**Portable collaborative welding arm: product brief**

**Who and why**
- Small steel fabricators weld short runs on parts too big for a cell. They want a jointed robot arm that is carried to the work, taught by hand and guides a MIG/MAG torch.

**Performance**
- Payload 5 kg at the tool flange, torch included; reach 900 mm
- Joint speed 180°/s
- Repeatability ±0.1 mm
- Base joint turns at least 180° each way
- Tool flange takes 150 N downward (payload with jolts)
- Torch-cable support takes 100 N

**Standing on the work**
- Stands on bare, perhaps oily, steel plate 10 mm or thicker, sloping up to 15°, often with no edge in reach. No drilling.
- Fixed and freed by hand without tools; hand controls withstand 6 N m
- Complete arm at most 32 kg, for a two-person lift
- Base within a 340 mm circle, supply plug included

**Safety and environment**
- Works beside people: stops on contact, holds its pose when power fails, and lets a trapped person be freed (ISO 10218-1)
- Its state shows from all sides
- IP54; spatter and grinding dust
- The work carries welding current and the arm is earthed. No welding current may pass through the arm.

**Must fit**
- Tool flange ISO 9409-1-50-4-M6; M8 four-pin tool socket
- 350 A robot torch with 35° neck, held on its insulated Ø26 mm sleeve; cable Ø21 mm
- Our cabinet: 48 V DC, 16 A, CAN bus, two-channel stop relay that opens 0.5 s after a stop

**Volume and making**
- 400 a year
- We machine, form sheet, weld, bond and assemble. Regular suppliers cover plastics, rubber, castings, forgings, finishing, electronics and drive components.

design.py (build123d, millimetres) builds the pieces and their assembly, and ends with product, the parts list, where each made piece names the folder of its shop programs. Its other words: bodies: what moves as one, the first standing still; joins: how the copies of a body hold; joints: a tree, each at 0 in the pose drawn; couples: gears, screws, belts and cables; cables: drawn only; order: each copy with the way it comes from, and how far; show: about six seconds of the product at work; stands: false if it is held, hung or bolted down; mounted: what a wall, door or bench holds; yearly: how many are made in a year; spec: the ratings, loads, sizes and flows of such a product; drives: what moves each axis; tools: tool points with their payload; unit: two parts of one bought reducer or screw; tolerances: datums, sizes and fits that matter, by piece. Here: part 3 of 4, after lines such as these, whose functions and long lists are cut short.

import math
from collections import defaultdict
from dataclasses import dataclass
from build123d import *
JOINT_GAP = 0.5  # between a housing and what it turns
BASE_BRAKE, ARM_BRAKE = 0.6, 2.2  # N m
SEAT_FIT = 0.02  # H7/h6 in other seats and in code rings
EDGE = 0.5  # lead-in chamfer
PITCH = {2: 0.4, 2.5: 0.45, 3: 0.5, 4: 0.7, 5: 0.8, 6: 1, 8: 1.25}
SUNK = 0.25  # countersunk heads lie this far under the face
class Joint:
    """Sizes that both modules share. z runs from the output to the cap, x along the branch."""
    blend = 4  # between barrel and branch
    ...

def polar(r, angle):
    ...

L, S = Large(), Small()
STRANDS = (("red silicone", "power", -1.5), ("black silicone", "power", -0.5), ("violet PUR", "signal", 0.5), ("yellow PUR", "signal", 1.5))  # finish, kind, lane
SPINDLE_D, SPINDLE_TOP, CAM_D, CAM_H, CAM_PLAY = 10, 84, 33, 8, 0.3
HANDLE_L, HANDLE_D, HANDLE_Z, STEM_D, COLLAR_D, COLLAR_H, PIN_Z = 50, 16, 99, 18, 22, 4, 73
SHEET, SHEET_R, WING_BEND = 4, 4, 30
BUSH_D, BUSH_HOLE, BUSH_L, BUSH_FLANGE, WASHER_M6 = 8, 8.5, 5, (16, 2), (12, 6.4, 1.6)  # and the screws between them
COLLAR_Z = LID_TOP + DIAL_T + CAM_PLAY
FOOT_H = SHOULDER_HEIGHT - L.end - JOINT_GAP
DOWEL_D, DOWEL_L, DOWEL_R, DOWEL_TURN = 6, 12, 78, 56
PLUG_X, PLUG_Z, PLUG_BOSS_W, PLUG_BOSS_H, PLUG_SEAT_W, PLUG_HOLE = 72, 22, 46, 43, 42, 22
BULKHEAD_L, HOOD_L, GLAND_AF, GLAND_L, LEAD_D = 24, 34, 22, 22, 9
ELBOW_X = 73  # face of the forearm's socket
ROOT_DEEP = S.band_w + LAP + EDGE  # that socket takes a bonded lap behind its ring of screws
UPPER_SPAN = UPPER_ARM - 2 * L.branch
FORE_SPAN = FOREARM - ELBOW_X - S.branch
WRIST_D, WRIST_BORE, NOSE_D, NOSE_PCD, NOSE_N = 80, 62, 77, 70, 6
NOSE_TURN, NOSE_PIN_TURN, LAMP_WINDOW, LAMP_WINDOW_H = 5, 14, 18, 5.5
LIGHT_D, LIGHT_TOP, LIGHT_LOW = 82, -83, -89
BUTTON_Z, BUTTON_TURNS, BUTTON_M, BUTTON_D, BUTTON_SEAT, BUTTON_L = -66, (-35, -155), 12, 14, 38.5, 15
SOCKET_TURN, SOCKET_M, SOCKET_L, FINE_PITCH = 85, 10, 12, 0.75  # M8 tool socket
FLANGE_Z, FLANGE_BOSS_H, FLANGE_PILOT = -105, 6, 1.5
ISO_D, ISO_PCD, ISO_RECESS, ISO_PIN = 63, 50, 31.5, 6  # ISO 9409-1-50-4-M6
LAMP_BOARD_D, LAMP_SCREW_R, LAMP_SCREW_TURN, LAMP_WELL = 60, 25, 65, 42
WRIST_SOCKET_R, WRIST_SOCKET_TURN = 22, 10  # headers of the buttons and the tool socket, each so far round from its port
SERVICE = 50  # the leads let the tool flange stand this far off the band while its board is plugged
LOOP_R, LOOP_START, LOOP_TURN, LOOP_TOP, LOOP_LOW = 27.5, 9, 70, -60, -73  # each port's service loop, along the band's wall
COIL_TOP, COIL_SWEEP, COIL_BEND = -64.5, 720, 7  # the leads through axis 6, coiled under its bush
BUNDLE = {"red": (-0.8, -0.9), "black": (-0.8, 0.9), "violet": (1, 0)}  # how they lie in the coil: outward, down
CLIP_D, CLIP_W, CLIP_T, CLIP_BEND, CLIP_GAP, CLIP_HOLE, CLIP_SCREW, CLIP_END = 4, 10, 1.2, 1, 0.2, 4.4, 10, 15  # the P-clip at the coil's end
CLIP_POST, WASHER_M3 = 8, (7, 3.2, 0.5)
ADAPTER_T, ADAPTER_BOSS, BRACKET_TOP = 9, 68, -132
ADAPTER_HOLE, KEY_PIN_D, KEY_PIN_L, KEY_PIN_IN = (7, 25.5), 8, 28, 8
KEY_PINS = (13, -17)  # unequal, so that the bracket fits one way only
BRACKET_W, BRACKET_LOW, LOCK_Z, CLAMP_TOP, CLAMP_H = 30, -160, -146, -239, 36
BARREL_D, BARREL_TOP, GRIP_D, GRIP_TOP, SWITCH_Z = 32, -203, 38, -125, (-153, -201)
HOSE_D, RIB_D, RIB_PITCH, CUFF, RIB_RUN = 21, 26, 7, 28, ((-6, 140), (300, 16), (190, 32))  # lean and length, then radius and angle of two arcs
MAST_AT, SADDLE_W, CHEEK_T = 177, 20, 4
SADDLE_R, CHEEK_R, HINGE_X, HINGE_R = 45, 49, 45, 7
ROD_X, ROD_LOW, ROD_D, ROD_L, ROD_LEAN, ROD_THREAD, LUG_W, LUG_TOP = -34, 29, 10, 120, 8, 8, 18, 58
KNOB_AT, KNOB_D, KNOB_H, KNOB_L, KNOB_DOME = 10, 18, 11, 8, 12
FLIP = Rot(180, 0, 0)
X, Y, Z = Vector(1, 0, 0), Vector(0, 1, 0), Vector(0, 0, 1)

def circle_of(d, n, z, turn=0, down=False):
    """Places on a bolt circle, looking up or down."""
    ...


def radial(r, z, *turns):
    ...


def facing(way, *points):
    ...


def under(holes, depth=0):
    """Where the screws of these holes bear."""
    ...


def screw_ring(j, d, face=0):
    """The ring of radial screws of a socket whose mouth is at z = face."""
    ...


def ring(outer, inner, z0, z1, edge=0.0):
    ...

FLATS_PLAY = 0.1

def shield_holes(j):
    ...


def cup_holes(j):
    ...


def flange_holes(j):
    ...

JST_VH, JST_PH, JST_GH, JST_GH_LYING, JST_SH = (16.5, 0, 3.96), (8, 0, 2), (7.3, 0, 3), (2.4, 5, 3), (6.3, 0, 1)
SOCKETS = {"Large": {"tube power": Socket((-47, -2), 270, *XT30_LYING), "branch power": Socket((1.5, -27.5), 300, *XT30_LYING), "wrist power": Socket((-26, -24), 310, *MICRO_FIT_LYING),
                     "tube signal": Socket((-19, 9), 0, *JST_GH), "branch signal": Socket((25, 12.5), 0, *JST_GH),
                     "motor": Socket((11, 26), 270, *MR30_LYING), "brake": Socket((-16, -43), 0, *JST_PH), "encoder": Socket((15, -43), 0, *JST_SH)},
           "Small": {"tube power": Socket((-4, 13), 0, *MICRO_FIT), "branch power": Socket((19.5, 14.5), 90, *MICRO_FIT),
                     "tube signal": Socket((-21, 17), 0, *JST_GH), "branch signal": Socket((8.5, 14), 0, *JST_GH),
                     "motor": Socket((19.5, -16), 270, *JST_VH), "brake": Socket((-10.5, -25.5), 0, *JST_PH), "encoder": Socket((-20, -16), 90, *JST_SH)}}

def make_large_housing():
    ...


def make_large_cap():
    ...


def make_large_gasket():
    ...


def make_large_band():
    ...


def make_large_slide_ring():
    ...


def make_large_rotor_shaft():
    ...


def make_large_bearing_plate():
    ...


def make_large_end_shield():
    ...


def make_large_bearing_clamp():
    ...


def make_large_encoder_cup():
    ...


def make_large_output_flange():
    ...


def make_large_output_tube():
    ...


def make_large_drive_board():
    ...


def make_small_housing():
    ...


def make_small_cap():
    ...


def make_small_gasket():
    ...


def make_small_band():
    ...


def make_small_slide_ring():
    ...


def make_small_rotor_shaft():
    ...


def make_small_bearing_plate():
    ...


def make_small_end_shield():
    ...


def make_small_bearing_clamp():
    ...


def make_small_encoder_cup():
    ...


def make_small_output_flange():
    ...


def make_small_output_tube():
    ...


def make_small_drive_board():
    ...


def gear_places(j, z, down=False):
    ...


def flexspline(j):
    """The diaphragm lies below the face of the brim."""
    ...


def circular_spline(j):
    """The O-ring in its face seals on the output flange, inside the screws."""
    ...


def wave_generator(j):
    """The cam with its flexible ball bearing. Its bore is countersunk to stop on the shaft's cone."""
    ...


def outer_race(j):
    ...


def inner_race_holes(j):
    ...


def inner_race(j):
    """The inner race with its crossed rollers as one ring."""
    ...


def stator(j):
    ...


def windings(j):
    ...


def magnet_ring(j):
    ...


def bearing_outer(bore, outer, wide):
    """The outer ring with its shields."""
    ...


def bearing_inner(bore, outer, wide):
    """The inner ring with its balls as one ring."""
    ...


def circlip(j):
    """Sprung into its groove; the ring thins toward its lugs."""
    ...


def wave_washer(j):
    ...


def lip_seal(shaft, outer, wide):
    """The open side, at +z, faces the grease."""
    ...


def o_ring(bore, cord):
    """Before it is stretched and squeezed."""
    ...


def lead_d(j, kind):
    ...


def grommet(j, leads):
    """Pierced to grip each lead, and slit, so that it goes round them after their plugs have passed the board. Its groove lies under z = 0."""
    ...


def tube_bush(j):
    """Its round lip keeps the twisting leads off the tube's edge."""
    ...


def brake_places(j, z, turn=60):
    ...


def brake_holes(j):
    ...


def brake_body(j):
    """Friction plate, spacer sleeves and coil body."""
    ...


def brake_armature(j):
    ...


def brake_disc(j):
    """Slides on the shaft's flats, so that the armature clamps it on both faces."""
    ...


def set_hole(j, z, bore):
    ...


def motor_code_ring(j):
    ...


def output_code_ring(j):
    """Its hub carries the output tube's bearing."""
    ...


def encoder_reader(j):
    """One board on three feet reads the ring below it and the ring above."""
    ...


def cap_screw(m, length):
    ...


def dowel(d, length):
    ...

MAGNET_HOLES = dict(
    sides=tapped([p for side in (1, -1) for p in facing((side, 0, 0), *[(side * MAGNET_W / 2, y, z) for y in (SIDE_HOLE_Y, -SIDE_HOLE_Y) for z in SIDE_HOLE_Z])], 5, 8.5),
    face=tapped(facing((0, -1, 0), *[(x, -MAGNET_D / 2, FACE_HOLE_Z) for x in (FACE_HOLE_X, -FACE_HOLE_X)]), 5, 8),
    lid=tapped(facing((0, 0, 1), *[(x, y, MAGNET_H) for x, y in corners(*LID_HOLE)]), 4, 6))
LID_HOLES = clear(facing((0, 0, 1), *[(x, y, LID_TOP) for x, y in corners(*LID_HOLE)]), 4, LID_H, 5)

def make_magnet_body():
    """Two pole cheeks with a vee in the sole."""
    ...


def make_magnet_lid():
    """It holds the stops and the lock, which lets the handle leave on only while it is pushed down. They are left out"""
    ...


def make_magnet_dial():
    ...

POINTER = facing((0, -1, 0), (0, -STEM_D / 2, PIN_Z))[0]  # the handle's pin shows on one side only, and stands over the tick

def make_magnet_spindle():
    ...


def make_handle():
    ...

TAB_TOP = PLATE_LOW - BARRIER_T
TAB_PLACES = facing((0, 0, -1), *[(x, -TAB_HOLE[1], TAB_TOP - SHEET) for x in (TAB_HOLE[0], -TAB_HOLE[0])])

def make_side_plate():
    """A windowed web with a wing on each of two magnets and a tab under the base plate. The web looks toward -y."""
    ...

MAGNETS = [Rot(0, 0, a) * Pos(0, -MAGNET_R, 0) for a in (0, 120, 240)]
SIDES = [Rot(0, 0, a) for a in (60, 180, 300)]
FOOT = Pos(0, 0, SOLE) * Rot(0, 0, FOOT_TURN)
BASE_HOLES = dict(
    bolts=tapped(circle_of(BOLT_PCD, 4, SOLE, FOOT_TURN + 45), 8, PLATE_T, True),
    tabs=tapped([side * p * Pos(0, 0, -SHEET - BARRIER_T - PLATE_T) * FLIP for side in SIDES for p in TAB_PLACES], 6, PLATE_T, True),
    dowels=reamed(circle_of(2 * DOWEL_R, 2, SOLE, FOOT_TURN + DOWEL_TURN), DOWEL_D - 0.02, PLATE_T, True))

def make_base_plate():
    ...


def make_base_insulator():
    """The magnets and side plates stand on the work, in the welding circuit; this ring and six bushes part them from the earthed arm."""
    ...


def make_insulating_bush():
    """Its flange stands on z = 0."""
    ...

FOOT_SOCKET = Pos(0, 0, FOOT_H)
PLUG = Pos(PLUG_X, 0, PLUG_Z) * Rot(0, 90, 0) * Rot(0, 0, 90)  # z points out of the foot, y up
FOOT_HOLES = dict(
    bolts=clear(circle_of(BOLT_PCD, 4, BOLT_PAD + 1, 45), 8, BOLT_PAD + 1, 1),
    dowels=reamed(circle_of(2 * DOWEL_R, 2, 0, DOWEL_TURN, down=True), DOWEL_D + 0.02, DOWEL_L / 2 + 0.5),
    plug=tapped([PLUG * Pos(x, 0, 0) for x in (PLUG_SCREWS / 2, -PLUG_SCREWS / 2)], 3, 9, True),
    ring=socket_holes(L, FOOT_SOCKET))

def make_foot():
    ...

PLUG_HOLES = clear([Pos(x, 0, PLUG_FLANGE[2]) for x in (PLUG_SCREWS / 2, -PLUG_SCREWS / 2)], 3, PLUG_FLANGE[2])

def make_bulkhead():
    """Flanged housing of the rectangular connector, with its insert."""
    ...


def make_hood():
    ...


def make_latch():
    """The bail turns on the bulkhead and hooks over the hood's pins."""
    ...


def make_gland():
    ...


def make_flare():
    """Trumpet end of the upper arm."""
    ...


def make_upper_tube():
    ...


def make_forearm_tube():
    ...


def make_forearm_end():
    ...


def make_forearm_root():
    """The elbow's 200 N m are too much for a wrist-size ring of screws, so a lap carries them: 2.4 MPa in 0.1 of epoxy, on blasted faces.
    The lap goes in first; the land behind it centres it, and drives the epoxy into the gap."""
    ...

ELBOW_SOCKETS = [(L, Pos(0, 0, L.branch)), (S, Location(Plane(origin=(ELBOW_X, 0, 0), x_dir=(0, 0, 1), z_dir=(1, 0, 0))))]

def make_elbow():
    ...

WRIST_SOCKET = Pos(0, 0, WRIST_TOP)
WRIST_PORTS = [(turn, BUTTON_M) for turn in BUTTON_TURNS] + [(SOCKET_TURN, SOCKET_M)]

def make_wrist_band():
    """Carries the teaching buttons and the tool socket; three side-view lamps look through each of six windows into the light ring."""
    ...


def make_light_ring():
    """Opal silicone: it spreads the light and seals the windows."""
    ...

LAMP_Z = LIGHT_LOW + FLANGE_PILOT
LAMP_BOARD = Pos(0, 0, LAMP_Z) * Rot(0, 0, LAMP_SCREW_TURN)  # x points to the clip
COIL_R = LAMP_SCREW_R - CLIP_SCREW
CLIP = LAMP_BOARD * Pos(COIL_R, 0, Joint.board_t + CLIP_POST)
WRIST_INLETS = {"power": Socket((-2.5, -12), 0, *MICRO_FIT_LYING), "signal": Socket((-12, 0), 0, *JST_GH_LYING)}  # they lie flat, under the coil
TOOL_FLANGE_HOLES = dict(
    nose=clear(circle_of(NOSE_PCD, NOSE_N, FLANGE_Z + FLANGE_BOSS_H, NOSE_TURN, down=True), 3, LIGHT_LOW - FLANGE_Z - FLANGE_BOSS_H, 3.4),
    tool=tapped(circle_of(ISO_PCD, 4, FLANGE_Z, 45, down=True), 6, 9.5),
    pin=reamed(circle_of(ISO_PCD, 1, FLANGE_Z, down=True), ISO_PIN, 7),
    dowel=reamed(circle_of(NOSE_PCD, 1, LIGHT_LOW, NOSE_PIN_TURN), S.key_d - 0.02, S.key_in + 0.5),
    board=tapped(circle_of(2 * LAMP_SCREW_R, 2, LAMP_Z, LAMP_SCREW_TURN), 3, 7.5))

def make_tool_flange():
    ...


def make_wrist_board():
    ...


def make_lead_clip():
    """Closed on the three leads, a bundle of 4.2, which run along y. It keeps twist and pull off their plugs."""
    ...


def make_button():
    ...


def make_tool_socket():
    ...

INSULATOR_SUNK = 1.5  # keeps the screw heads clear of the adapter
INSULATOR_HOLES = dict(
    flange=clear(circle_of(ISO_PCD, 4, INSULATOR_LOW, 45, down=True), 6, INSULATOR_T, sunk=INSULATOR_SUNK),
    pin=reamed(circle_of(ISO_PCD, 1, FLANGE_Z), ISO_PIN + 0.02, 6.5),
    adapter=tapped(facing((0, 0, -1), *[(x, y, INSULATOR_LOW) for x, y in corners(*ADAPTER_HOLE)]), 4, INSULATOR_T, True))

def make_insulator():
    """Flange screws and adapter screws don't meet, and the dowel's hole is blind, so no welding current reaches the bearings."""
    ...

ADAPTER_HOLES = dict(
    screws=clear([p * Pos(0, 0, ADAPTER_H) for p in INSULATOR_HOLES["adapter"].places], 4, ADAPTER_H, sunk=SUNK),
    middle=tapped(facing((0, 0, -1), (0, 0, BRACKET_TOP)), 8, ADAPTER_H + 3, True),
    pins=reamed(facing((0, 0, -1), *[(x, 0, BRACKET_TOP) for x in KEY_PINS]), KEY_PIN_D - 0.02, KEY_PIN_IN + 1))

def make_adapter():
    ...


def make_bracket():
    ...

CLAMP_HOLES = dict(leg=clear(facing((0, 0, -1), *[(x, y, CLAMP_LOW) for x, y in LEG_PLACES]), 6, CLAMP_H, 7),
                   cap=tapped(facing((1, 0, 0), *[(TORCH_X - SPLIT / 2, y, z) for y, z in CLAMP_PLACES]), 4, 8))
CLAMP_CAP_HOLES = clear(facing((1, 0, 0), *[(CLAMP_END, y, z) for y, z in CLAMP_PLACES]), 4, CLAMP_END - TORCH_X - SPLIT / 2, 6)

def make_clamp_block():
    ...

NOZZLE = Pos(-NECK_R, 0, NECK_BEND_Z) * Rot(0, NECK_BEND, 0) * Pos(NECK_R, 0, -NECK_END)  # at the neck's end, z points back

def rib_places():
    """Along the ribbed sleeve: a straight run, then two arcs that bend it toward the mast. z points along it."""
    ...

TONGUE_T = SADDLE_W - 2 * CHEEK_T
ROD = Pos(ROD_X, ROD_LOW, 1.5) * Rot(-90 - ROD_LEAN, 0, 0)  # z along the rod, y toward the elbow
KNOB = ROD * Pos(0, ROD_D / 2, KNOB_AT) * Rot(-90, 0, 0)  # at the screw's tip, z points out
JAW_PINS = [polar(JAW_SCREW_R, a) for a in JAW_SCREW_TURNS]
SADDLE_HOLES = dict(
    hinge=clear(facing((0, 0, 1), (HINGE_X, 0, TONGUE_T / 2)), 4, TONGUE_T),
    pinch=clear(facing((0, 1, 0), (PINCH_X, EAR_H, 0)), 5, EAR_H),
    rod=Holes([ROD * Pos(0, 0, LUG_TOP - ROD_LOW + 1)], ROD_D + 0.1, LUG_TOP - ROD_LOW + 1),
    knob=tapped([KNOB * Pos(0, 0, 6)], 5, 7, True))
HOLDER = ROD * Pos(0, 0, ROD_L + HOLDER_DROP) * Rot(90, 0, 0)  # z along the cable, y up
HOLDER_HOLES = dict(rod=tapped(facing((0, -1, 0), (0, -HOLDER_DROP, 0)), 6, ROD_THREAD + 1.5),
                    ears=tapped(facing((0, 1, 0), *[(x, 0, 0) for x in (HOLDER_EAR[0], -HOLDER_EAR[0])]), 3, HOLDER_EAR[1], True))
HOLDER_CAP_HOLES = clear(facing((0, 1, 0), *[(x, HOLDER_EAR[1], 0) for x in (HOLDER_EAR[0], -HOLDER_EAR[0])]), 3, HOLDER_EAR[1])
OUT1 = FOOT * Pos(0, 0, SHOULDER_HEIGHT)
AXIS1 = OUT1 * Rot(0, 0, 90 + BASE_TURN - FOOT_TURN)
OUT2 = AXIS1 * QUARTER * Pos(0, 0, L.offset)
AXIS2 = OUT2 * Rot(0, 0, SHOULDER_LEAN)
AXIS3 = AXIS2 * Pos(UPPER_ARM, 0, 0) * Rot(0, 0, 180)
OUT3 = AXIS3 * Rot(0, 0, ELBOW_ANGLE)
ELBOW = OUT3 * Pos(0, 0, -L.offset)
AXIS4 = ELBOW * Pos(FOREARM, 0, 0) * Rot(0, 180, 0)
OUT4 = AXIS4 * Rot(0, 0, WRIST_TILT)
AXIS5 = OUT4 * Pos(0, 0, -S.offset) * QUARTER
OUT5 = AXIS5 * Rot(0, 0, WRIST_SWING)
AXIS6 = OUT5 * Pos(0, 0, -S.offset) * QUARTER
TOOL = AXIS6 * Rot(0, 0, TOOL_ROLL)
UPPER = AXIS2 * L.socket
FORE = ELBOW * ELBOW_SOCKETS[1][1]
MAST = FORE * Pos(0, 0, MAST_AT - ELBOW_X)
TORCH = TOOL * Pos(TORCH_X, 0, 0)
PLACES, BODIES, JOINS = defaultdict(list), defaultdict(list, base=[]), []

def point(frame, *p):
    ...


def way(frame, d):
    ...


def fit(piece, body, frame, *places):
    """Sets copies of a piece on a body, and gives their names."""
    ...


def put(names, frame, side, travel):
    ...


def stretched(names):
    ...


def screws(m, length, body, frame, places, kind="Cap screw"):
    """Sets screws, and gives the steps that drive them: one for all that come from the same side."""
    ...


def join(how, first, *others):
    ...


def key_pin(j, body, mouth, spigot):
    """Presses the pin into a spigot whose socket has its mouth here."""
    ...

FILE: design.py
def module(n, j, body, at, out_body, out):
    """Joint n: its housing on one body, its output on another. Gives the steps that build it, those that close it, and the copies that others meet."""
    rotor, size, brake_kind = f"rotor {n}", j.name, "Base" if n == 1 else j.name

    def on(piece, *places):
        return fit(f"{size} {piece}", body, at, *places)

    def spun(piece, *places):
        return fit(f"{size} {piece}", rotor, at, *places)

    def driven(piece, *places):
        return fit(f"{size} {piece}", out_body, out, *places)

    case, stack, coils, shield, clamp = on("housing"), on("stator"), on("windings"), on("end shield"), on("bearing clamp", Pos(0, 0, j.clamp_z))
    shaft, magnets, cam, fast_ring, reader = spun("rotor shaft"), spun("magnet ring"), spun("wave generator"), spun("motor code ring"), on("encoder reader")
    seats = Pos(0, 0, j.front_z), Pos(0, 0, j.rear_z)
    outer, inner, clip = on("bearing outer ring", *seats), spun("bearing inner ring", *seats), spun("circlip", Pos(0, 0, j.clamp_z))
    spring, plate, seal = on("wave washer", Pos(0, 0, j.wave_z - j.wave_press)), on("bearing plate"), on("motor seal", Pos(0, 0, j.wave_z - j.seal_lip) * FLIP)
    flex, race, rollers, spline = on("flexspline"), on("cross roller outer ring"), driven("cross roller inner ring"), driven("circular spline")
    flange, tube, slow_ring, bush = driven("output flange"), driven("output tube"), driven("output code ring"), driven("tube bush")
    nose_seal = driven("output seal", Pos(0, 0, -j.end - j.seal_w - 0.5))
    brim_ring, spline_ring = on("brim O-ring", Pos(0, 0, j.seat_z + j.brim_gland[1] / 2)), driven("spline O-ring", Pos(0, 0, j.spline_gland[1] / 2 - j.end))
    steady, steady_inner, cup = on("tube bearing outer ring", Pos(0, 0, j.steady_z)), driven("tube bearing inner ring", Pos(0, 0, j.steady_z)), on("encoder cup")
    brake = fit(f"{brake_kind} brake body", body, at) + fit(f"{brake_kind} brake armature", body, at) + fit(f"{brake_kind} brake disc", rotor, at)
    posts = shield_holes(j)["posts"].places
    long_posts = fit(f"Standoff M3x{j.standoff}", body, at, *posts)
    board, groove = on("drive board", Pos(0, 0, j.board_z)), j.board_z + (j.board_t + j.grommet_groove) / 2
    grips = fit("Elbow grommet" if n == 3 else f"{size} grommet", body, at, Pos(0, 0, groove)) + on("grommet", Pos(j.grip_x, 0, groove))
    short_posts = fit(f"Standoff M3x{j.post}", body, at, *[p * Pos(0, 0, j.standoff + j.board_t) for p in posts])
    seal_ring, lid = on("gasket", Location(j.seam)), on("cap")
    join("glue", case, stack, seal_ring)
    join("glue", shaft, magnets)
    join("glue", tube, flange)
    join("press", shaft, cam, inner)
    join("press", plate, case, seal)
    join("press", shield, case)
    join("press", flange, nose_seal)
    join("press", tube, bush)
    join("press", slow_ring, steady_inner)
    join("press", board, grips[:1])
    long = j.end + j.tube_top + 20

    def set_screw_on(body, frame, z, across):
        screw = fit(f"Set screw M2x{j.set_l}", body, frame, *radial(across / 2 + j.set_l, z + j.code_t / 2, 90))
        return {"put": screw, "path": [[v * far for v in way(frame, side)] for side, far in ((Y, (j.brake_d - across) / 2 + 1), (Z, 40))]}

    # The wave generator is pressed on while an anvil backs the shaft's open rear end; brake and code rings slide on, so no press force passes the rotor's bearings.
    build = [put(case, at, Z, 10), put(stack + coils, at, -Z, 80),
             {"group": f"plate {n}", "steps": [put(plate, at, Z, 10), put(seal, at, -Z, 20)]}, put([f"@plate {n}"], at, -Z, 50), put(spring, at, Z, 110),
             {"group": f"shield {n}", "steps": [put(shield, at, Z, 10), put([outer[1], inner[1]], at, Z, 20)]},
             {"group": rotor, "steps": [put(shaft, at, Z, 10), put(magnets, at, -Z, 80), put([outer[0], inner[0]], at, -Z, 50), put([f"@shield {n}"], at, Z, 50), put(clip, at, Z, 40)]},
             put(["@" + rotor], at, Z, long + 20), *screws(3, 12, body, at, under(shield_holes(j)["deck"])),
             put(brim_ring, at, -Z, 50), put(flex + race + rollers + spline + cam, at, -Z, 50), *screws(j.gear_m, j.gear_l, body, at, gear_places(j, j.race_z, True)),
             put(spline_ring, at, -Z, 20),
             {"group": f"output {n}", "steps": [put(flange, at, Z, 10), key_pin(j, out_body, out * Pos(0, 0, -j.end - JOINT_GAP), flange), put(tube, at, Z, 20),
                                                put(bush, at, -Z, 10), put(nose_seal, at, Z, long)]},
             put([f"@output {n}"], at, -Z, long), *screws(j.spline_m, j.spline_l, out_body, out, under(flange_holes(j)["spline"])),
             put(clamp, at, Z, 70), put(brake, at, Z, 70), *screws(j.brake_m, j.brake_l, body, at, brake_places(j, j.brake_z + j.brake_h)),
             put(fast_ring + reader + slow_ring, at, Z, 50), put(steady + steady_inner, at, Z, 20),
             set_screw_on(rotor, at, j.code_z, j.flats - FLATS_PLAY), set_screw_on(out_body, out, j.slow_z, j.tube_d - 1 - SEAT_FIT),
             put(cup, at, Z, 40), *screws(2, 16, body, at, cup_holes(j).places),
             put(long_posts, at, Z, 70), put(board, at, Z, 40), put(grips, at, Z, 15), put(short_posts, at, Z, 30)]
    wells = circle_of(2 * j.post_r, 3, j.boss_z + j.cap_grip, j.post_turn)
    close = [put(seal_ring, at, Z, 50), put(lid, at, Z, 50), put(fit("Sealing washer", body, at, *wells), at, Z, 15),
             *screws(3, 8, body, at, [p * Pos(0, 0, j.washer_t) for p in wells])]
    return dict(size=j, at=at, out=out, body=body, out_body=out_body, build={"group": f"joint {n}", "steps": build}, close=close,
                motor=stack + magnets, gear=cam + (flex if n < 3 else spline))


def couple(j, body, mouth):
    """The ring of screws in a socket, and the band over it."""
    ring_screws = screws(j.ring_m, j.ring_l, body, mouth, [p * Pos(0, 0, -SUNK) for p in screw_ring(j, j.seat_d)], "Sunk screw")
    return [*ring_screws, stretched(fit(f"{j.name} band", body, mouth))]


def slide(j, body, mouth):
    """The slide ring goes on a socket before the joint's output goes in."""
    return put(fit(f"{j.name} slide ring", body, mouth), mouth, Z, 10)


def magnet(n, at):
    handle = f"handle {n}"
    block, lid, dial = (fit(piece, "base", at) for piece in ("Magnet body", "Magnet lid", "Magnet dial"))
    spindle, grip, collar = (fit(piece, handle, at) for piece in ("Magnet spindle", "Handle", "Handle collar"))
    lid_screws, pin = fit("Magnet lid screw", "base", at, *under(LID_HOLES)), fit("Handle pin", handle, at, POINTER * FLIP)
    join("press", spindle, pin)
    return dict(at=at, copies=block + lid + dial + spindle + grip + collar + lid_screws + pin, lock=spindle + lid)


def link(j, name, body, at, span, turn, near, tube, far):
    """A tube with an end bonded in each side. It cures in a jig that holds both spigots in line, and their pins in one plane within 0.05 degrees."""
    mouths = [at, at * Pos(0, 0, span) * Rot(0, 0, turn) * FLIP]
    ends, pipe = fit(near, body, mouths[0]) + fit(far, body, mouths[1]), fit(tube, body, at)
    join("glue", pipe, ends)
    return {"group": name, "steps": [put(pipe, at, Z, 10), put(ends[:1], at, -Z, 40), put(ends[1:], at, Z, 40), *[key_pin(j, body, mouth, [one]) for mouth, one in zip(mouths, ends)]]}


WORLD = Pos()
SWITCHES = [magnet(n, at) for n, at in enumerate(MAGNETS, 1)]
MODULES = [module(1, L, "turret", AXIS1, "base", OUT1), module(2, L, "upper arm", AXIS2, "turret", OUT2), module(3, L, "upper arm", AXIS3, "forearm", OUT3),
           module(4, S, "forearm", AXIS4, "wrist 1", OUT4), module(5, S, "wrist 1", AXIS5, "wrist 2", OUT5), module(6, S, "wrist 2", AXIS6, "tool", TOOL)]


def base_steps():
    plate, sides = fit("Base plate", "base", WORLD), fit("Side plate", "base", WORLD, *SIDES)
    pins = fit("Foot dowel", "base", WORLD, *[p * Pos(0, 0, -DOWEL_L / 2) for p in BASE_HOLES["dowels"].places])
    join("press", plate, pins)
    barrier, tabs = fit("Base insulator", "base", WORLD, Pos(0, 0, TAB_TOP)), [side * p for side in SIDES for p in TAB_PLACES]
    bushes, washers = fit("Insulating bush", "base", WORLD, *tabs), fit("Washer M6", "base", WORLD, *[p * Pos(0, 0, BUSH_FLANGE[1]) for p in tabs])
    carrier = [put(plate, WORLD, Z, 10), put(pins, WORLD, Z, 15), put(barrier, WORLD, -Z, 20), put(sides, WORLD, -Z, 20), put(bushes, WORLD, -Z, 15), put(washers, WORLD, -Z, 15),
               *screws(6, 20, "base", WORLD, [p * Pos(0, 0, BUSH_FLANGE[1] + WASHER_M6[2]) for p in tabs])]
    order = [{"group": "carrier", "steps": carrier}, put(["@carrier"], WORLD, Z, 20)]
    for switch in SWITCHES:
        order += [put(switch["copies"], switch["at"], -Y, 70), *screws(5, 10, "base", switch["at"], under(MAGNET_HOLES["sides"], -SHEET))]
    foot = [put(fit("Foot", "base", FOOT), FOOT, Z, 10), put(fit("Bulkhead", "base", FOOT, PLUG), FOOT, X, 30), *screws(3, 10, "base", FOOT * PLUG, PLUG_HOLES.places)]
    return order + [{"group": "foot", "steps": foot}, put(["@foot"], FOOT, Z, 40), *screws(8, 20, "base", FOOT, under(FOOT_HOLES["bolts"]))]


def arm_steps():
    one, two, three, four, five, six = (m["build"] for m in MODULES)
    bend = [put(fit("Elbow", "forearm", ELBOW), ELBOW, Z, 10), slide(L, "forearm", ELBOW * ELBOW_SOCKETS[0][1])]
    join("glue", ["Elbow-1"], ["Forearm root-1"])
    five["steps"].append(slide(S, "wrist 1", AXIS5 * S.socket))
    six["steps"].append(slide(S, "wrist 2", AXIS6 * S.socket))
    return [one, slide(L, "base", FOOT * FOOT_SOCKET), put(["@joint 1"], AXIS1, Z, 30), *couple(L, "base", FOOT * FOOT_SOCKET),
            two, slide(L, "turret", AXIS1 * L.socket), put(["@joint 2"], AXIS2, Z, 30), *couple(L, "turret", AXIS1 * L.socket),
            link(L, "upper link", "upper arm", UPPER, UPPER_SPAN, 0, "Flare", "Upper tube", "Flare"), put(["@upper link"], UPPER, Z, 30), *couple(L, "upper arm", UPPER),
            three, put(["@joint 3"], UPPER, Z, 30), *couple(L, "upper arm", AXIS3 * L.socket),
            {"group": "bend", "steps": bend}, put(["@bend"], ELBOW, -Z, 30), *couple(L, "forearm", ELBOW * ELBOW_SOCKETS[0][1]),
            link(S, "fore link", "forearm", FORE, FORE_SPAN, 180, "Forearm root", "Forearm tube", "Forearm end"), put(["@fore link"], FORE, Z, ROOT_DEEP + 15), *couple(S, "forearm", FORE),
            four, put(["@joint 4"], FORE, Z, 30), *couple(S, "forearm", AXIS4 * S.socket),
            five, put(["@joint 5"], AXIS4, -Z, 30), *couple(S, "wrist 1", AXIS5 * S.socket),
            six, put(["@joint 6"], AXIS5, -Z, 30), *couple(S, "wrist 2", AXIS6 * S.socket)]


PORTS = [radial(BUTTON_SEAT, BUTTON_Z, turn)[0] for turn, _ in WRIST_PORTS]


def wrist_steps():
    hoop = [put(fit("Wrist band", "tool", TOOL), TOOL, Z, 10), slide(S, "tool", TOOL * WRIST_SOCKET)]
    ports = fit("Teach button", "tool", TOOL, *PORTS[:2]) + fit("Tool socket", "tool", TOOL, PORTS[2])
    disc, pin = fit("Tool flange", "tool", TOOL), fit("Small key pin", "tool", TOOL, *circle_of(NOSE_PCD, 1, LIGHT_LOW - S.key_in, NOSE_PIN_TURN))
    join("press", disc, pin)
    (post, screw), leg = under(TOOL_FLANGE_HOLES["board"], -Joint.board_t), CLIP * Pos(CLIP_SCREW, 0, 2 * CLIP_T + CLIP_GAP)
    # With the flange held off the band, the five plugs go in and the clip is closed on the through leads; their slack is laid in as the flange goes home.
    flange = [put(disc, TOOL, Z, 10), put(pin, TOOL, Z, 15), put(fit("Wrist board", "tool", TOOL, LAMP_BOARD), TOOL, Z, 15),
              *screws(3, 8, "tool", TOOL, [screw]), put(fit(f"Standoff M3x{CLIP_POST}", "tool", TOOL, post), TOOL, Z, 15),
              put(fit("Lead clip", "tool", TOOL, CLIP), TOOL, Z, 15), put(fit("Washer M3", "tool", TOOL, leg), TOOL, Z, 15), *screws(3, 8, "tool", TOOL, [leg * Pos(0, 0, WASHER_M3[2])])]
    return [{"group": "hoop", "steps": hoop}, put(["@hoop"], TOOL, -Z, 30), *couple(S, "tool", TOOL * WRIST_SOCKET),
            *[put([name], TOOL * at, Z, 25) for name, at in zip(ports, PORTS)], stretched(fit("Light ring", "tool", TOOL)),
            {"group": "flange", "steps": flange}, put(["@flange"], TOOL, -Z, SERVICE),
            *screws(3, 12, "tool", TOOL, under(TOOL_FLANGE_HOLES["nose"]))]


def torch_steps():
    pin = fit("Flange dowel", "tool", TOOL, Pos(ISO_PCD / 2, 0, FLANGE_Z - 6))
    insulator, adapter = fit("Insulator", "tool", TOOL), fit("Adapter", "tool", TOOL)
    keys = fit("Bracket dowel", "tool", TOOL, *[Pos(x, 0, BRACKET_TOP + KEY_PIN_IN - KEY_PIN_L) for x in KEY_PINS])
    join("glue", insulator, pin)
    join("press", adapter, keys)
    torch = [name for piece in ("Torch body", "Torch insulating sleeve", "Torch switch", "Torch neck", "Torch cable sleeve") for name in fit(piece, "tool", TORCH)]
    torch += fit("Torch nozzle", "tool", TORCH, NOZZLE) + fit("Torch tip", "tool", TORCH, NOZZLE)
    block, lid = fit("Clamp block", "tool", TOOL), fit("Clamp cap", "tool", TOOL)
    join("clamp", ["Torch insulating sleeve-1"], block, lid)
    return [{"group": "spacer", "steps": [put(insulator, TOOL, Z, 10), put(pin, TOOL, Z, 15)]}, put(["@spacer"], TOOL, -Z, 25),
            *screws(6, 16, "tool", TOOL, under(INSULATOR_HOLES["flange"], INSULATOR_SUNK), "Sunk screw"),
            put(adapter, TOOL, -Z, 20), *screws(4, 25, "tool", TOOL, under(ADAPTER_HOLES["screws"], SUNK), "Sunk screw"), put(keys, TOOL, -Z, 20),
            put(fit("Bracket", "tool", TOOL), TOOL, -Z, 35), *screws(8, 40, "tool", TOOL, facing((0, 0, -1), (0, 0, BRACKET_LOW)), "Button screw"),
            *screws(5, 6, "tool", TOOL, facing((0, -1, 0), (KEY_PINS[0], -KEY_PIN_D / 2 - 6, LOCK_Z))),
            put(block, TOOL, -Z, 20), *screws(6, 40, "tool", TOOL, under(CLAMP_HOLES["leg"])),
            put(torch, TOOL, X, 60), put(lid, TOOL, X, 25), *screws(4, 20, "tool", TOOL, under(CLAMP_CAP_HOLES))]


def mast_steps():
    saddle, jaw = fit("Saddle", "forearm", MAST), fit("Jaw", "forearm", MAST)
    cheeks = fit("Cheek", "forearm", MAST, Pos(0, 0, TONGUE_T / 2), Pos(0, 0, -SADDLE_W / 2))
    join("clamp", ["Forearm tube-1"], saddle, jaw)

    def bolted(spots):
        return [*screws(4, 25, "forearm", MAST, facing((0, 0, -1), *[(x, y, -SADDLE_W / 2) for x, y in spots])),
                put(fit("Lock nut M4", "forearm", MAST, *[Pos(x, y, SADDLE_W / 2) for x, y in spots]), MAST, Z, 12)]

    strap = [put(jaw, MAST, Z, 10), put(cheeks[:1], MAST, Z, 10), put(cheeks[1:], MAST, -Z, 10), *bolted(JAW_PINS)]
    return [put(saddle, MAST, Y, 50), {"group": "strap", "steps": strap}, put(["@strap"], MAST, -Y, 55), *bolted([(HINGE_X, 0)]),
            *screws(5, 25, "forearm", MAST, SADDLE_HOLES["pinch"].places),
            put(fit("Mast rod", "forearm", MAST, ROD), MAST * ROD, Z, 45), put(fit("Knob", "forearm", MAST, KNOB), MAST * KNOB, Z, 15),
            put(fit("Holder", "forearm", MAST, HOLDER), MAST * ROD, Z, 20), put(fit("Holder cap", "forearm", MAST, HOLDER), MAST * ROD, Z, 20),
            *screws(3, 12, "forearm", MAST * HOLDER, HOLDER_CAP_HOLES.places)]


ORDER = [*base_steps(), *arm_steps(), *wrist_steps(), *[step for m in MODULES for step in m["close"]], *torch_steps(), *mast_steps(),
         put([name for piece in ("Plug hood", "Plug latch", "Plug gland") for name in fit(piece, "base", FOOT, PLUG)], FOOT, X, 30)]


# ================================================================ cables
BEND = 3.1  # a lead's least radius, in diameters


def along(body, frame, *stations):
    return [[body, point(frame, *p), way(frame, Vector(d))] for p, d in stations]


def back(run):
    return [[body, p, [-v for v in d]] for body, p, d in run[::-1]]

def hoop(m, socket, k, end, d, straight=Joint.grommet_lip):
    """From pole k of a plug on the drive board across to end, and down through the board there; the lead is straight from that height down."""
    j = m["size"]
    plug, z = SOCKETS[j.name][socket], j.board_z + j.board_t
    a, b, r = plug.pole(k), Vector(*end), BEND * d
    if plug.long:
        start = a + plug.mouth() * plug.long
        level, rise = (b - start).normalized(), straight + r - plug.high
        crest, run = b - level * r, (b - start).length - r
        slope = [((start + crest) / 2, plug.high + rise / 2, level * (run * run - rise * rise) + Z * (2 * run * rise))] * (rise > 0.1)
        stations = [(a, plug.high, plug.mouth()), (start, plug.high, plug.mouth()), *slope, (crest, straight + r, level), (b, straight, -Z)]
    else:
        level, r = (b - a).normalized(), min((b - a).length / 2, r)
        top = [a + level * r] + [b - level * r] * ((b - a).length > 2 * r + 1)
        stations = [(a, 0, Z), (a, plug.high, Z), *[(p, plug.high + r, level) for p in top], (b, plug.high, -Z)]
    return along(m["body"], m["at"], *[((p.X, p.Y, z + high), heading) for p, high, heading in stations + [(b, min(straight, 0) - 4, -Z)]])


def down_tube(m, socket, lane, d):
    """From the drive board through the middle grommet and the output tube."""
    j = m["size"]
    return hoop(m, socket, 1 - abs(lane), (0, lane * j.lane), d) + along(m["body"], m["at"], ((0, lane * j.lane, j.tube_top - 10), -Z))


def out_of_branch(m, socket, lane, d):
    """From the drive board through the grommet at its rim, down past the end shield and out of the branch."""
    j = m["size"]
    x, y, r = j.grip_x + 5, lane * j.lane, BEND * d
    return hoop(m, socket, 1 - abs(lane), (j.grip_x, y), d) + along(m["body"], m["at"], ((x, y, j.brake_z + 5), -Z), ((x, y, r), -Z), ((x + r, y, 0), X), ((j.branch + 5, y, 0), X))


def bent(at, angle, toward=0):
    """So far along a bend of radius COIL_BEND from a place whose z is the heading; it turns toward -x."""
    return at * Rot(0, 0, toward) * Pos(-COIL_BEND, 0, 0) * Rot(0, -angle, 0) * Pos(COIL_BEND, 0, 0) * Rot(0, 0, -toward)


def coil_places():
    """Out of axis 6's tube, round the coil and through the clip. z points along the leads, x outward and y down."""
    clip, count = CLIP * Pos(0, 0, CLIP_T + CLIP_D / 2) * Rot(-90, 0, 0), COIL_SWEEP // 45
    drop, out = COIL_TOP - clip.position.Z, 180 - math.degrees(math.acos(COIL_BEND / (COIL_R - COIL_BEND)))
    slope = math.degrees(math.atan(drop / (COIL_R * math.radians(COIL_SWEEP))))
    turns = [Rot(0, 0, LAMP_SCREW_TURN + COIL_SWEEP * (k / count - 1)) * Pos(COIL_R, 0, COIL_TOP - drop * k / count) * Rot(-90 - slope * bool(k), 0, 0) for k in range(count - 1)]
    level = [bent(turns[0], -out * k / 3) for k in (3, 2, 1)]
    return [*[bent(level[0], -angle, 90) for angle in (90, 45)], *level, *turns, *[clip * Pos(0, 0, side * CLIP_W / 2) for side in (-1, 1)]]


def to_wrist_board(colour, kind, pole):
    """The coil opens and closes as the tool rolls, and draws out when the flange comes off. Behind the clip the lead lies still, in a half circle to its plug."""
    places, plug = [p * Pos(*BUNDLE[colour], 0) for p in coil_places()], WRIST_INLETS[kind]
    pin = plug.pole(pole) + Z * (Joint.board_t + plug.high)
    a, b = (LAMP_BOARD.inverse() * places[-1]).position, pin + Y * plug.long
    tail = along("tool", TOOL * LAMP_BOARD, ((a + b) / 2 + Y * ((b - a).length / 2), b - a), (b, -Y), (pin, -Y))
    return [station for p in places for station in along("tool", TOOL * p, ((0, 0, 0), Z))] + tail


def service_loop(turn, side):
    """From the side of a port along the wall, and back under itself to its header."""
    r, bend, board = LOOP_R + side, (LOOP_TOP - LOOP_LOW) / 2, LAMP_Z + Joint.board_t
    plug, header = board + JST_GH[0], WRIST_SOCKET_R + side
    stations = [(LOOP_START, (r, 0, BUTTON_Z), Y), (LOOP_TURN, (r, 0, LOOP_TOP), Y), (LOOP_TURN + math.degrees(bend / LOOP_R), (r, 0, LOOP_TOP - bend), -Z), (LOOP_TURN, (r, 0, LOOP_LOW), -Y),
                (WRIST_SOCKET_TURN, (header, LOOP_LOW - plug, LOOP_LOW), -Y), (WRIST_SOCKET_TURN, (header, 0, plug), -Z), (WRIST_SOCKET_TURN, (header, 0, board), -Z)]
    return [station for angle, p, heading in stations for station in along("tool", TOOL * Rot(0, 0, turn + angle), (p, heading))]


def harness():
    one, two, three, four, five, six = MODULES
    cables = []
    for finish, kind, lane in STRANDS:
        big, slim, tube, branch = lead_d(L, kind), lead_d(S, kind), "tube " + kind, "branch " + kind
        y, w, colour = lane * L.lane, lane * S.lane, finish.split()[0]
        foot = along("base", FOOT, ((PLUG_X - 8, y, PLUG_Z), -X), ((20, y, PLUG_Z), -X), ((0, y, PLUG_Z + 20), Z), ((0, y, FOOT_H + 5), Z))
        bend = along("forearm", ELBOW, ((0, y, L.branch + 5), -Z), ((0, y, 50), -Z), ((50, w, 0), X), ((ELBOW_X + 30, w, 0), X))
        runs = [(big, foot + back(down_tube(one, tube, lane, big))),
                (big, out_of_branch(one, branch, lane, big) + back(down_tube(two, tube, lane, big))),
                (big, out_of_branch(two, branch, lane, big) + back(out_of_branch(three, branch, lane, big))),
                (slim, down_tube(three, "wrist power" if kind == "power" else tube, lane, slim) + bend + back(out_of_branch(four, branch, lane, slim))),
                (slim, down_tube(four, tube, lane, slim) + back(out_of_branch(five, branch, lane, slim))),
                (slim, down_tube(five, tube, lane, slim) + back(out_of_branch(six, branch, lane, slim)))]
        if colour in BUNDLE:
            runs.append((slim, down_tube(six, tube, lane, slim) + to_wrist_board(colour, kind, 1 + lane if kind == "power" else 0)))
        cables += [{"d": d, "finish": finish, "through": run} for d, run in runs]
    for m in MODULES:
        j = m["size"]
        (x, y, turn), plug, gate, r = j.motor_gate, SOCKETS[j.name]["motor"], j.board_d / 2 - 2.5, 7
        for k in (-1, 0, 1):
            rise = Vector(x, y) + Vector(*polar(1.5 * k * j.phase, turn - 90))
            coil = along(m["body"], m["at"], ((j.gap_d / 2 + 3, -1.1 * k * j.phase, j.stack_top + j.winding), (0.55, 0, 1)),
                         ((j.brake_d / 2 + 3, -1.1 * k * j.phase, j.brake_z), (0.55, 0, 1)), ((rise.X, rise.Y, j.board_z - 12), Z))
            straight = plug.high - BEND * j.phase if plug.long else 0
            cables.append({"d": j.phase, "finish": "orange silicone", "through": coil + back(hoop(m, "motor", k, (rise.X, rise.Y), j.phase, straight))})
        for socket, finish, x, start, z in (("brake", "blue silicone", -1.5, 0.05, j.brake_z + j.brake_h - 5), ("encoder", "grey PUR", 1.5, 1, j.reader_z - 1.5)):
            lead = along(m["body"], m["at"], ((x, start - j.brake_d / 2, z), -Y), ((x, r - gate, z), -Y), ((x, -gate, z + r), Z))
            cables.append({"d": 1.8, "finish": finish, "through": lead + back(hoop(m, socket, 0, (x, -gate), 1.8))})
    leads = [(turn, side, 1, finish) for turn in BUTTON_TURNS for side, finish in ((-0.6, "white silicone"), (0.6, "black silicone"))] + [(SOCKET_TURN, 0, 1.8, "grey PUR")]
    return cables + [{"d": d, "finish": finish, "through": service_loop(turn, side)} for turn, side, d, finish in leads]


LEAD_RUN = [((-240, -130, 70), (-0.7, -0.9, -0.45)), ((-282, -270, 16), (0.05, -1, -0.27)), ((-250, -420, LEAD_D / 2), (0.3, -1, 0))]
HOSE_RISE = [((180, 45, 758), (-1, -0.62, 0.05))]
HOSE_ARCH = [((-134, -62, 612), (-0.65, -0.35, -1))]
HOSE_RUN = [((-206, -140, 403), (-0.2, -0.35, -1)), ((-242, -215, 195), (-0.25, -0.4, -1)), ((-340, -300, 36), (-1, -0.45, -0.5)),
            ((-450, -322, 24), (-1, 0, 0.25)), ((-593, -300, 116), (-1, 0.35, 1)), ((-680, -240, 150), (-0.7, 1, 0))]
OUTSIDE_CABLES = [
    {"d": LEAD_D, "finish": "green PUR", "through": along("base", FOOT * PLUG, ((0, 0, BULKHEAD_L + HOOD_L), Z), ((0, 0, BULKHEAD_L + HOOD_L + GLAND_L + 3), Z)) + along("base", WORLD, *LEAD_RUN)},
    {"d": HOSE_D, "finish": "black rubber", "through": along("tool", TORCH, ((0, 0, GRIP_TOP - 15), Z)) + [station for p in rib_places()[::-4][::-1] for station in along("tool", TORCH * p, ((0, 0, 0), Z))]
        + along("wrist 1", WORLD, *HOSE_RISE) + along("forearm", MAST * HOLDER, ((0, 0, 0), (0, -0.24, -1))) + along("forearm", WORLD, *HOSE_ARCH) + along("base", WORLD, *HOSE_RUN)}]


# ================================================================ parts list
def folder(name):
    return name.lower().replace(" ", "_")


def made(material, finish, *names, **more):
    return {name: {"folder": folder(name), "material": material, "finish": finish, **more} for name in names}


def bought(name, material, finish, grams, **more):
    return {"bought": name, "material": material, "finish": finish, "grams": grams, **more}


def thread(male, m, start, end, pitch=None):
    return {"male": male, "d": m, "pitch": pitch or PITCH[m], "from": list(start), "to": list(end)}


def threads(holes):
    return [thread(False, holes.thread, point(p, 0, 0, 0), point(p, 0, 0, -holes.thread_depth)) for p in holes.places]


def grommet_name(j, leads):
    return f"slit four-lead grommet for a {j.grommet_hole} mm hole and a {j.grommet_groove} mm panel, for leads of {leads.wire} and {leads.signal}"


def brake_pieces(kind, j, name, grams, finish="zinc steel"):
    body, armature, disc = grams
    return {f"{kind} brake body": bought(name, "mild steel S235", finish, body, threads=threads(brake_holes(j))),
            f"{kind} brake armature": bought(name, "mild steel S235", "grey steel", armature), f"{kind} brake disc": bought(name, "steel hub with linings", "blackened steel", disc)}


def module_pieces(j, motor, gear, bearing, steady, grams):
    """grams: stator, windings, magnet ring; flexspline, circular spline, wave generator, outer ring, inner ring; code rings, reader; grommet, circlip"""
    g, encoder = iter(grams), f"dual absolute magnetic encoder {j.code_d}, two set-screw rings and reader, 19 bit, 3.3 V"
    pieces = {
        "stator": bought(motor, "laminated silicon steel", "steel", next(g)), "windings": bought(motor, "copper, potted", "copper", next(g)),
        "magnet ring": bought(motor, "steel ring with neodymium magnets", "nickel", next(g)),
        "flexspline": bought(gear, "alloy steel", "bright steel", next(g)), "circular spline": bought(gear, "ductile iron", "grey steel", next(g)),
        "wave generator": bought(gear, "bearing steel", "bright steel", next(g)), "cross roller outer ring": bought(gear, "bearing steel", "ground steel", next(g)),
        "cross roller inner ring": bought(gear, "bearing steel", "ground steel", next(g), threads=threads(inner_race_holes(j))),
        "motor code ring": bought(encoder, "steel with magnetic track", "blackened steel", next(g), threads=threads(set_hole(j, j.code_z, j.journal - 2))),
        "output code ring": bought(encoder, "steel with magnetic track", "blackened steel", next(g), threads=threads(set_hole(j, j.slow_z, j.tube_d - 1))),
        "encoder reader": bought(encoder, "FR4", "green", next(g)),
        "tube bearing outer ring": bought(steady, "bearing steel", "ground steel", j.steady_d * 0.12), "tube bearing inner ring": bought(steady, "bearing steel", "ground steel", j.steady_bore * 0.12),
        "bearing outer ring": bought(bearing, "bearing steel", "ground steel", j.bearing_d * 0.35), "bearing inner ring": bought(bearing, "bearing steel", "ground steel", j.journal * 0.34),
        "wave washer": bought(f"wave spring washer {j.bearing_d - 0.4} x {j.wave_bore} x {j.wave_t}, free height {j.wave_h + 1.2:g}", "spring steel", "bright steel", 1, flexible=True),
        "grommet": bought(grommet_name(j, j), "rubber", "black rubber", next(g), flexible=True),
        "circlip": bought(f"shaft circlip DIN 471 {j.journal} x {j.clip_t}, groove {j.clip_groove} x {j.clip_slot}", "spring steel", "blackened spring steel", next(g), flexible=True),
        "tube bush": bought(f"push-on end bush for {j.tube_d - 1} mm tube, bore {j.tube_bore}", "PA6", "black plastic", j.tube_d * 0.04),
        **{name + " O-ring": bought("ORING {}x{}".format(*size), "rubber NBR", "black rubber", round(0.003 * sum(size) * size[1] ** 2, 2))
           for name, size in (("brim", j.brim_ring), ("spline", j.spline_ring))},
        "key pin": {"bought": f"ISO2338 {j.key_d}x{j.key_l}"},
        "motor seal": bought(f"rotary shaft seal {j.journal} x {j.seal_d} x {j.seal_w}, nbr", "rubber NBR", "black rubber", 4),
        "output seal": bought(f"rotary shaft seal {j.journal - 2} x {j.nose_seal_d} x {j.seal_w}, nbr", "rubber NBR", "black rubber", 4)}
    size = j.name
    return {**made("aluminium A356", GREY + " paint", size + " housing"), **made("PC-ABS V0", GREY + " plastic", size + " cap"),
            **made("foam", "#6f7170 rubber", size + " gasket"),  # closed-cell EPDM sponge, self-adhesive
            **made("rubber EPDM", "#b0b2af rubber", size + " band"), **made("PTFE", "#6f7170 plastic", size + " slide ring"),
            **made("alloy steel 42CrMo4", "ground steel", size + " rotor shaft"), **made("FR4", "green", size + " drive board"),
            **made(ALU, "aluminium", size + " bearing plate", size + " end shield", size + " output flange", size + " output tube", size + " encoder cup"),
            **made("aluminium 5052-H32", "aluminium", size + " bearing clamp"),
            **{f"{size} {name}": piece for name, piece in pieces.items()}}


GREY, ALU, BRIGHT, BLACK = "#b9bbb8", "aluminium 6061-T6", "polished aluminium", "black anodised"
TORCH_NAME = "robot MIG/MAG torch 350 A, 35 degree neck, with 3 m cable"
PLUG_NAME = "rectangular connector size 3A, 2 contacts of 16 A, 4 of 5 A and earth, with latch and gasket, IP65"
MAGNET_NAME = "switchable magnet 76 x 52, holds 2 kN on 10 mm plate, half-turn T-handle with end stops and a push-to-turn lock"
LARGE_BRAKE_NAME, LARGE_BRAKE_GRAMS = "spring-applied hollow brake {} N m, released at 48 V, held at 24 V, 7 W, sliding disc with bore 29 and flats 27, 68 x 20", (250, 38, 35)
STANDARDS = {"Cap screw": "ISO4762", "Sunk screw": "ISO10642", "Button screw": "ISO7380", "Set screw": "ISO4026"}
PIECES = {
    **module_pieces(L, "frameless torque motor 70 x 26, bore 40, 1.75 N m at 11.5 A and 2400 rpm, 3600 rpm unloaded, peak 4.9 N m, 48 V",
                    "strain wave reducer, high-torque hat unit 25 with sealed crossed roller bearing, 100 to 1, 140 N m average, 204 N m peak", "shielded deep groove ball bearing 61806-2Z, 30 x 42 x 7",
                    "shielded deep groove ball bearing 6705-2Z, 25 x 32 x 4", (280, 88, 153, 95, 175, 125, 320, 320, 26, 37, 9, 1.8, 3.2)),
    **module_pieces(S, "frameless torque motor 50 x 8, bore 26, 0.25 N m at 3.4 A and 5000 rpm, peak 0.7 N m, 48 V",
                    "strain wave reducer, high-torque hat unit 14 with sealed crossed roller bearing, 100 to 1, 14 N m average, 36 N m peak", "shielded deep groove ball bearing 61804-2Z, 20 x 32 x 7",
                    "shielded deep groove ball bearing 6703-2Z, 17 x 23 x 4", (49, 34, 32, 38, 37, 20, 125, 122, 13, 19, 5, 0.9, 1.3)),
    **brake_pieces("Large", L, LARGE_BRAKE_NAME.format(ARM_BRAKE), LARGE_BRAKE_GRAMS),
    **brake_pieces("Base", L, LARGE_BRAKE_NAME.format(BASE_BRAKE), LARGE_BRAKE_GRAMS, "blackened steel"),  # black, to tell it from the others
    **brake_pieces("Small", S, "spring-applied hollow brake 0.3 N m, 24 V, 4 W, sliding disc with bore 19 and flats 17.5, 46 x 15", (72, 15, 17)),
    "Elbow grommet": bought(grommet_name(L, S), "rubber", "black rubber", 1.9, flexible=True),
    **made("stainless steel 304", "stainless steel", "Side plate"), **made("aluminium A356", GREY + " paint", "Foot", "Elbow"),
    **made(ALU, BRIGHT, "Base plate", "Flare", "Upper tube", "Forearm root", "Forearm tube", "Forearm end", "Adapter", "Bracket", "Clamp block", "Clamp cap", "Saddle", "Holder cap"),
    **made(ALU, BLACK, "Wrist band", "Tool flange", "Jaw"), **made("aluminium 5052-H32", BRIGHT, "Cheek"),
    **made(ALU, BRIGHT, "Holder", threads=threads(HOLDER_HOLES["rod"])),
    **made("stainless steel 303", "stainless steel", "Mast rod", threads=[thread(True, 6, (0, 0, ROD_L + 2), (0, 0, ROD_L + ROD_THREAD))]),
    **made("silicone", "#8dffc4 rubber", "Light ring"), **made("phenolic laminate", "black plastic", "Insulator", "Base insulator"), **made("FR4", "green", "Wrist board"),
    "Magnet body": bought(MAGNET_NAME, "mild steel S235", "grey steel", 1270, threads=[one for holes in MAGNET_HOLES.values() for one in threads(holes)]),
    "Magnet lid": bought(MAGNET_NAME, "aluminium", "#d9ac12 paint", 135), "Magnet dial": bought(MAGNET_NAME, "stainless steel", "stainless steel", 4),
    "Magnet lid screw": bought(MAGNET_NAME, "steel", "blackened steel", 2.4, threads=[thread(True, 4, (0, 0, 0), (0, 0, -16))]),
    "Magnet spindle": bought(MAGNET_NAME, "stainless steel", "stainless steel", 72), "Handle": bought(MAGNET_NAME, "aluminium", "black paint", 40),
    "Handle collar": bought(MAGNET_NAME, "steel", "chrome", 9), "Handle pin": bought(MAGNET_NAME, "steel", "bright steel", 0.9),
    "Insulating bush": bought("insulating flanged bush for M6, 8 x 5, flange 16 x 2", "glass epoxy", "black plastic", 0.8), "Washer M6": {"bought": "ISO7089 M6"},
    "Lead clip": bought("nylon P-clip 4 mm, 10 wide, M4, black", "PA6", "black plastic", 0.55, flexible=True), "Washer M3": {"bought": "ISO7089 M3"},
    "Sealing washer": bought("nylon sealing washer 3 x 6 x 0.5", "PA6", "black plastic", 0.01), "Foot dowel": {"bought": f"ISO2338 {DOWEL_D}x{DOWEL_L}"},
    "Flange dowel": {"bought": f"ISO2338 {ISO_PIN}x12"}, "Bracket dowel": {"bought": f"ISO2338 {KEY_PIN_D}x{KEY_PIN_L}"}, "Lock nut M4": {"bought": "ISO10511 M4"},
    "Bulkhead": bought(PLUG_NAME, "zinc", "#4a4b48 paint", 60), "Plug hood": bought(PLUG_NAME, "zinc", "#77746c paint", 70),
    "Plug latch": bought(PLUG_NAME, "steel", "zinc steel", 7), "Plug gland": bought(PLUG_NAME, "brass", "nickel", 35),
    "Teach button": bought("sealed push button 12 mm, short body 15 deep, momentary, 24 V 2 A", "stainless steel", "stainless steel", 7, threads=[thread(True, BUTTON_M, (0, 0, -10), (0, 0, 0), FINE_PITCH)]),
    "Tool socket": bought("circular connector M8 A, 4 pins, panel, 30 V, 3 A", "brass", "nickel", 6, threads=[thread(True, SOCKET_M, (0, 0, -SOCKET_L), (0, 0, 0), FINE_PITCH)]),
    "Torch body": bought(TORCH_NAME, "aluminium and brass", "aluminium", 330), "Torch insulating sleeve": bought(TORCH_NAME, "glass epoxy", "black plastic", 10),
    "Torch switch": bought(TORCH_NAME, "PA6", "black plastic", 25), "Torch neck": bought(TORCH_NAME, "copper in stainless steel", "chrome", 220),
    "Torch nozzle": bought(TORCH_NAME, "copper", "copper", 80), "Torch tip": bought(TORCH_NAME, "copper", "copper", 35),
    "Torch cable sleeve": bought(TORCH_NAME, "PA12", "black plastic", 40, flexible=True),
    "Knob": bought("fluted knob screw M5 x 8, head 18", "aluminium", "#1b2f8a paint", 7, threads=[thread(True, 5, (0, 0, 0), (0, 0, KNOB_L))]),
    **{f"Standoff M3x{n}": bought(f"male-female hexagon standoff M3 x {n} + 6, 5.5 across flats, brass", "brass", "brass", round(0.22 * n, 1),
                                  threads=[thread(True, 3, (0, 0, 0), (0, 0, -Joint.stud)), thread(False, 3, (0, 0, n), (0, 0, n - Joint.stud))]) for n in (CLIP_POST, Joint.post, S.standoff, L.standoff)},
    **{name: {"bought": name.replace(kind, standard)} for name in PLACES for kind, standard in STANDARDS.items() if name.startswith(kind)}}
for bright in ("Cap screw M5x6", "Cap screw M5x10", "Cap screw M8x20", "Button screw M8x40"):
    PIECES[bright]["finish"] = "zinc steel"


def copies(name, shape):
    return [place * shape for place in PLACES[name]]


if __name__ == "__main__":
    assembly = Compound(children=[
        *copies("Base plate", make_base_plate()),  # Base plate
        *copies("Side plate", make_side_plate()),  # Side plate
        *copies("Base insulator", make_base_insulator()),  # Base insulator
        *copies("Insulating bush", make_insulating_bush()),  # Insulating bush
        *copies("Magnet body", make_magnet_body()),  # Magnet body
        *copies("Magnet lid", make_magnet_lid()),  # Magnet lid
        *copies("Magnet dial", make_magnet_dial()),  # Magnet dial
        *copies("Magnet lid screw", cap_screw(4, 16)),  # Magnet lid screw
        *copies("Magnet spindle", make_magnet_spindle()),  # Magnet spindle
        *copies("Handle", make_handle()),  # Handle
        *copies("Foot", make_foot()),  # Foot
        *copies("Bulkhead", make_bulkhead()),  # Bulkhead
        *copies("Plug hood", make_hood()),  # Plug hood
        *copies("Plug latch", make_latch()),  # Plug latch
        *copies("Plug gland", make_gland()),  # Plug gland
        *copies("Handle collar", ring(COLLAR_D, SPINDLE_D, COLLAR_Z, COLLAR_Z + COLLAR_H, EDGE)),  # Handle collar
        *copies("Large housing", make_large_housing()),  # Large housing
        *copies("Large cap", make_large_cap()),  # Large cap
        *copies("Large gasket", make_large_gasket()),  # Large gasket
        *copies("Large band", make_large_band()),  # Large band
        *copies("Large slide ring", make_large_slide_ring()),  # Large slide ring
        *copies("Large grommet", grommet(L, L)),  # Large grommet
        *copies("Elbow grommet", grommet(L, S)),  # Elbow grommet
        *copies("Large rotor shaft", make_large_rotor_shaft()),  # Large rotor shaft
        *copies("Large bearing plate", make_large_bearing_plate()),  # Large bearing plate
        *copies("Large end shield", make_large_end_shield()),  # Large end shield
        *copies("Large bearing clamp", make_large_bearing_clamp()),  # Large bearing clamp
        *copies("Large encoder cup", make_large_encoder_cup()),  # Large encoder cup
        *copies("Large output flange", make_large_output_flange()),  # Large output flange
        *copies("Large output tube", make_large_output_tube()),  # Large output tube
        *copies("Large drive board", make_large_drive_board()),  # Large drive board
        *copies("Large stator", stator(L)),  # Large stator
        *copies("Large windings", windings(L)),  # Large windings
        *copies("Large magnet ring", magnet_ring(L)),  # Large magnet ring
        *copies("Large flexspline", flexspline(L)),  # Large flexspline
        *copies("Large circular spline", circular_spline(L)),  # Large circular spline
        *copies("Large wave generator", wave_generator(L)),  # Large wave generator
        *copies("Large cross roller outer ring", outer_race(L)),  # Large cross roller outer ring
        *copies("Large cross roller inner ring", inner_race(L)),  # Large cross roller inner ring
        *copies("Large bearing outer ring", bearing_outer(L.journal, L.bearing_d, L.bearing_w)),  # Large bearing outer ring
        *copies("Large bearing inner ring", bearing_inner(L.journal, L.bearing_d, L.bearing_w)),  # Large bearing inner ring
        *copies("Large circlip", circlip(L)),  # Large circlip
        *copies("Large tube bearing outer ring", bearing_outer(L.steady_bore, L.steady_d, L.steady_w)),  # Large tube bearing outer ring
        *copies("Large tube bearing inner ring", bearing_inner(L.steady_bore, L.steady_d, L.steady_w)),  # Large tube bearing inner ring
        *copies("Large tube bush", tube_bush(L)),  # Large tube bush
        *copies("Large key pin", dowel(L.key_d, L.key_l)),  # Large key pin
        *copies("Large wave washer", wave_washer(L)),  # Large wave washer
        *copies("Large motor seal", lip_seal(L.track, L.seal_d, L.seal_w)),  # Large motor seal
        *copies("Large output seal", lip_seal(L.journal - 2, L.nose_seal_d, L.seal_w)),  # Large output seal
        *copies("Large brim O-ring", o_ring(*L.brim_ring)),  # Large brim O-ring
        *copies("Large spline O-ring", o_ring(*L.spline_ring)),  # Large spline O-ring
        *copies("Large brake body", brake_body(L)),  # Large brake body
        *copies("Large brake armature", brake_armature(L)),  # Large brake armature
        *copies("Large brake disc", brake_disc(L)),  # Large brake disc
        *copies("Base brake body", brake_body(L)),  # Base brake body
        *copies("Base brake armature", brake_armature(L)),  # Base brake armature
        *copies("Base brake disc", brake_disc(L)),  # Base brake disc
        *copies("Large motor code ring", motor_code_ring(L)),  # Large motor code ring
        *copies("Large output code ring", output_code_ring(L)),  # Large output code ring
        *copies("Large encoder reader", encoder_reader(L)),  # Large encoder reader
        *copies("Small housing", make_small_housing()),  # Small housing
        *copies("Small cap", make_small_cap()),  # Small cap
        *copies("Small gasket", make_small_gasket()),  # Small gasket
        *copies("Small band", make_small_band()),  # Small band
        *copies("Small slide ring", make_small_slide_ring()),  # Small slide ring
        *copies("Small grommet", grommet(S, S)),  # Small grommet
        *copies("Small rotor shaft", make_small_rotor_shaft()),  # Small rotor shaft
        *copies("Small bearing plate", make_small_bearing_plate()),  # Small bearing plate
        *copies("Small end shield", make_small_end_shield()),  # Small end shield
        *copies("Small bearing clamp", make_small_bearing_clamp()),  # Small bearing clamp
        *copies("Small encoder cup", make_small_encoder_cup()),  # Small encoder cup
        *copies("Small output flange", make_small_output_flange()),  # Small output flange
        *copies("Small output tube", make_small_output_tube()),  # Small output tube
        *copies("Small drive board", make_small_drive_board()),  # Small drive board
        *copies("Small stator", stator(S)),  # Small stator
        *copies("Small windings", windings(S)),  # Small windings
        *copies("Small magnet ring", magnet_ring(S)),  # Small magnet ring
        *copies("Small flexspline", flexspline(S)),  # Small flexspline
        *copies("Small circular spline", circular_spline(S)),  # Small circular spline
        *copies("Small wave generator", wave_generator(S)),  # Small wave generator
        *copies("Small cross roller outer ring", outer_race(S)),  # Small cross roller outer ring
        *copies("Small cross roller inner ring", inner_race(S)),  # Small cross roller inner ring
        *copies("Small bearing outer ring", bearing_outer(S.journal, S.bearing_d, S.bearing_w)),  # Small bearing outer ring
        *copies("Small bearing inner ring", bearing_inner(S.journal, S.bearing_d, S.bearing_w)),  # Small bearing inner ring
        *copies("Small circlip", circlip(S)),  # Small circlip
        *copies("Small tube bearing outer ring", bearing_outer(S.steady_bore, S.steady_d, S.steady_w)),  # Small tube bearing outer ring
        *copies("Small tube bearing inner ring", bearing_inner(S.steady_bore, S.steady_d, S.steady_w)),  # Small tube bearing inner ring
        *copies("Small tube bush", tube_bush(S)),  # Small tube bush
        *copies("Small key pin", dowel(S.key_d, S.key_l)),  # Small key pin
        *copies("Small wave washer", wave_washer(S)),  # Small wave washer
        *copies("Small motor seal", lip_seal(S.track, S.seal_d, S.seal_w)),  # Small motor seal
        *copies("Small output seal", lip_seal(S.journal - 2, S.nose_seal_d, S.seal_w)),  # Small output seal
        *copies("Small brim O-ring", o_ring(*S.brim_ring)),  # Small brim O-ring
        *copies("Small spline O-ring", o_ring(*S.spline_ring)),  # Small spline O-ring
        *copies("Small brake body", brake_body(S)),  # Small brake body
        *copies("Small brake armature", brake_armature(S)),  # Small brake armature
        *copies("Small brake disc", brake_disc(S)),  # Small brake disc
        *copies("Small motor code ring", motor_code_ring(S)),  # Small motor code ring
        *copies("Small output code ring", output_code_ring(S)),  # Small output code ring
        *copies("Small encoder reader", encoder_reader(S)),  # Small encoder reader
        *copies("Flare", make_flare()),  # Flare
        *copies("Upper tube", make_upper_tube()),  # Upper tube
        *copies("Elbow", make_elbow()),  # Elbow
        *copies("Forearm root", make_forearm_root()),  # Forearm root
        *copies("Forearm end", make_forearm_end()),  # Forearm end
        *copies("Forearm tube", make_forearm_tube()),  # Forearm tube
        *copies("Wrist band", make_wrist_band()),  # Wrist band
        *copies("Light ring", make_light_ring()),  # Light ring
        *copies("Tool flange", make_tool_flange()),  # Tool flange
        *copies("Wrist board", make_wrist_board()),  # Wrist board
        *copies("Lead clip", make_lead_clip()),  # Lead clip
        *copies("Tool socket", make_tool_socket()),  # Tool socket
        *copies("Teach button", make_button()),  # Teach button
        *copies("Insulator", make_insulator()),  # Insulator
        *copies("Adapter", make_adapter()),  # Adapter
        *copies("Bracket", make_bracket()),  # Bracket
        *copies("Clamp block", make_clamp_block()),  # Clamp block
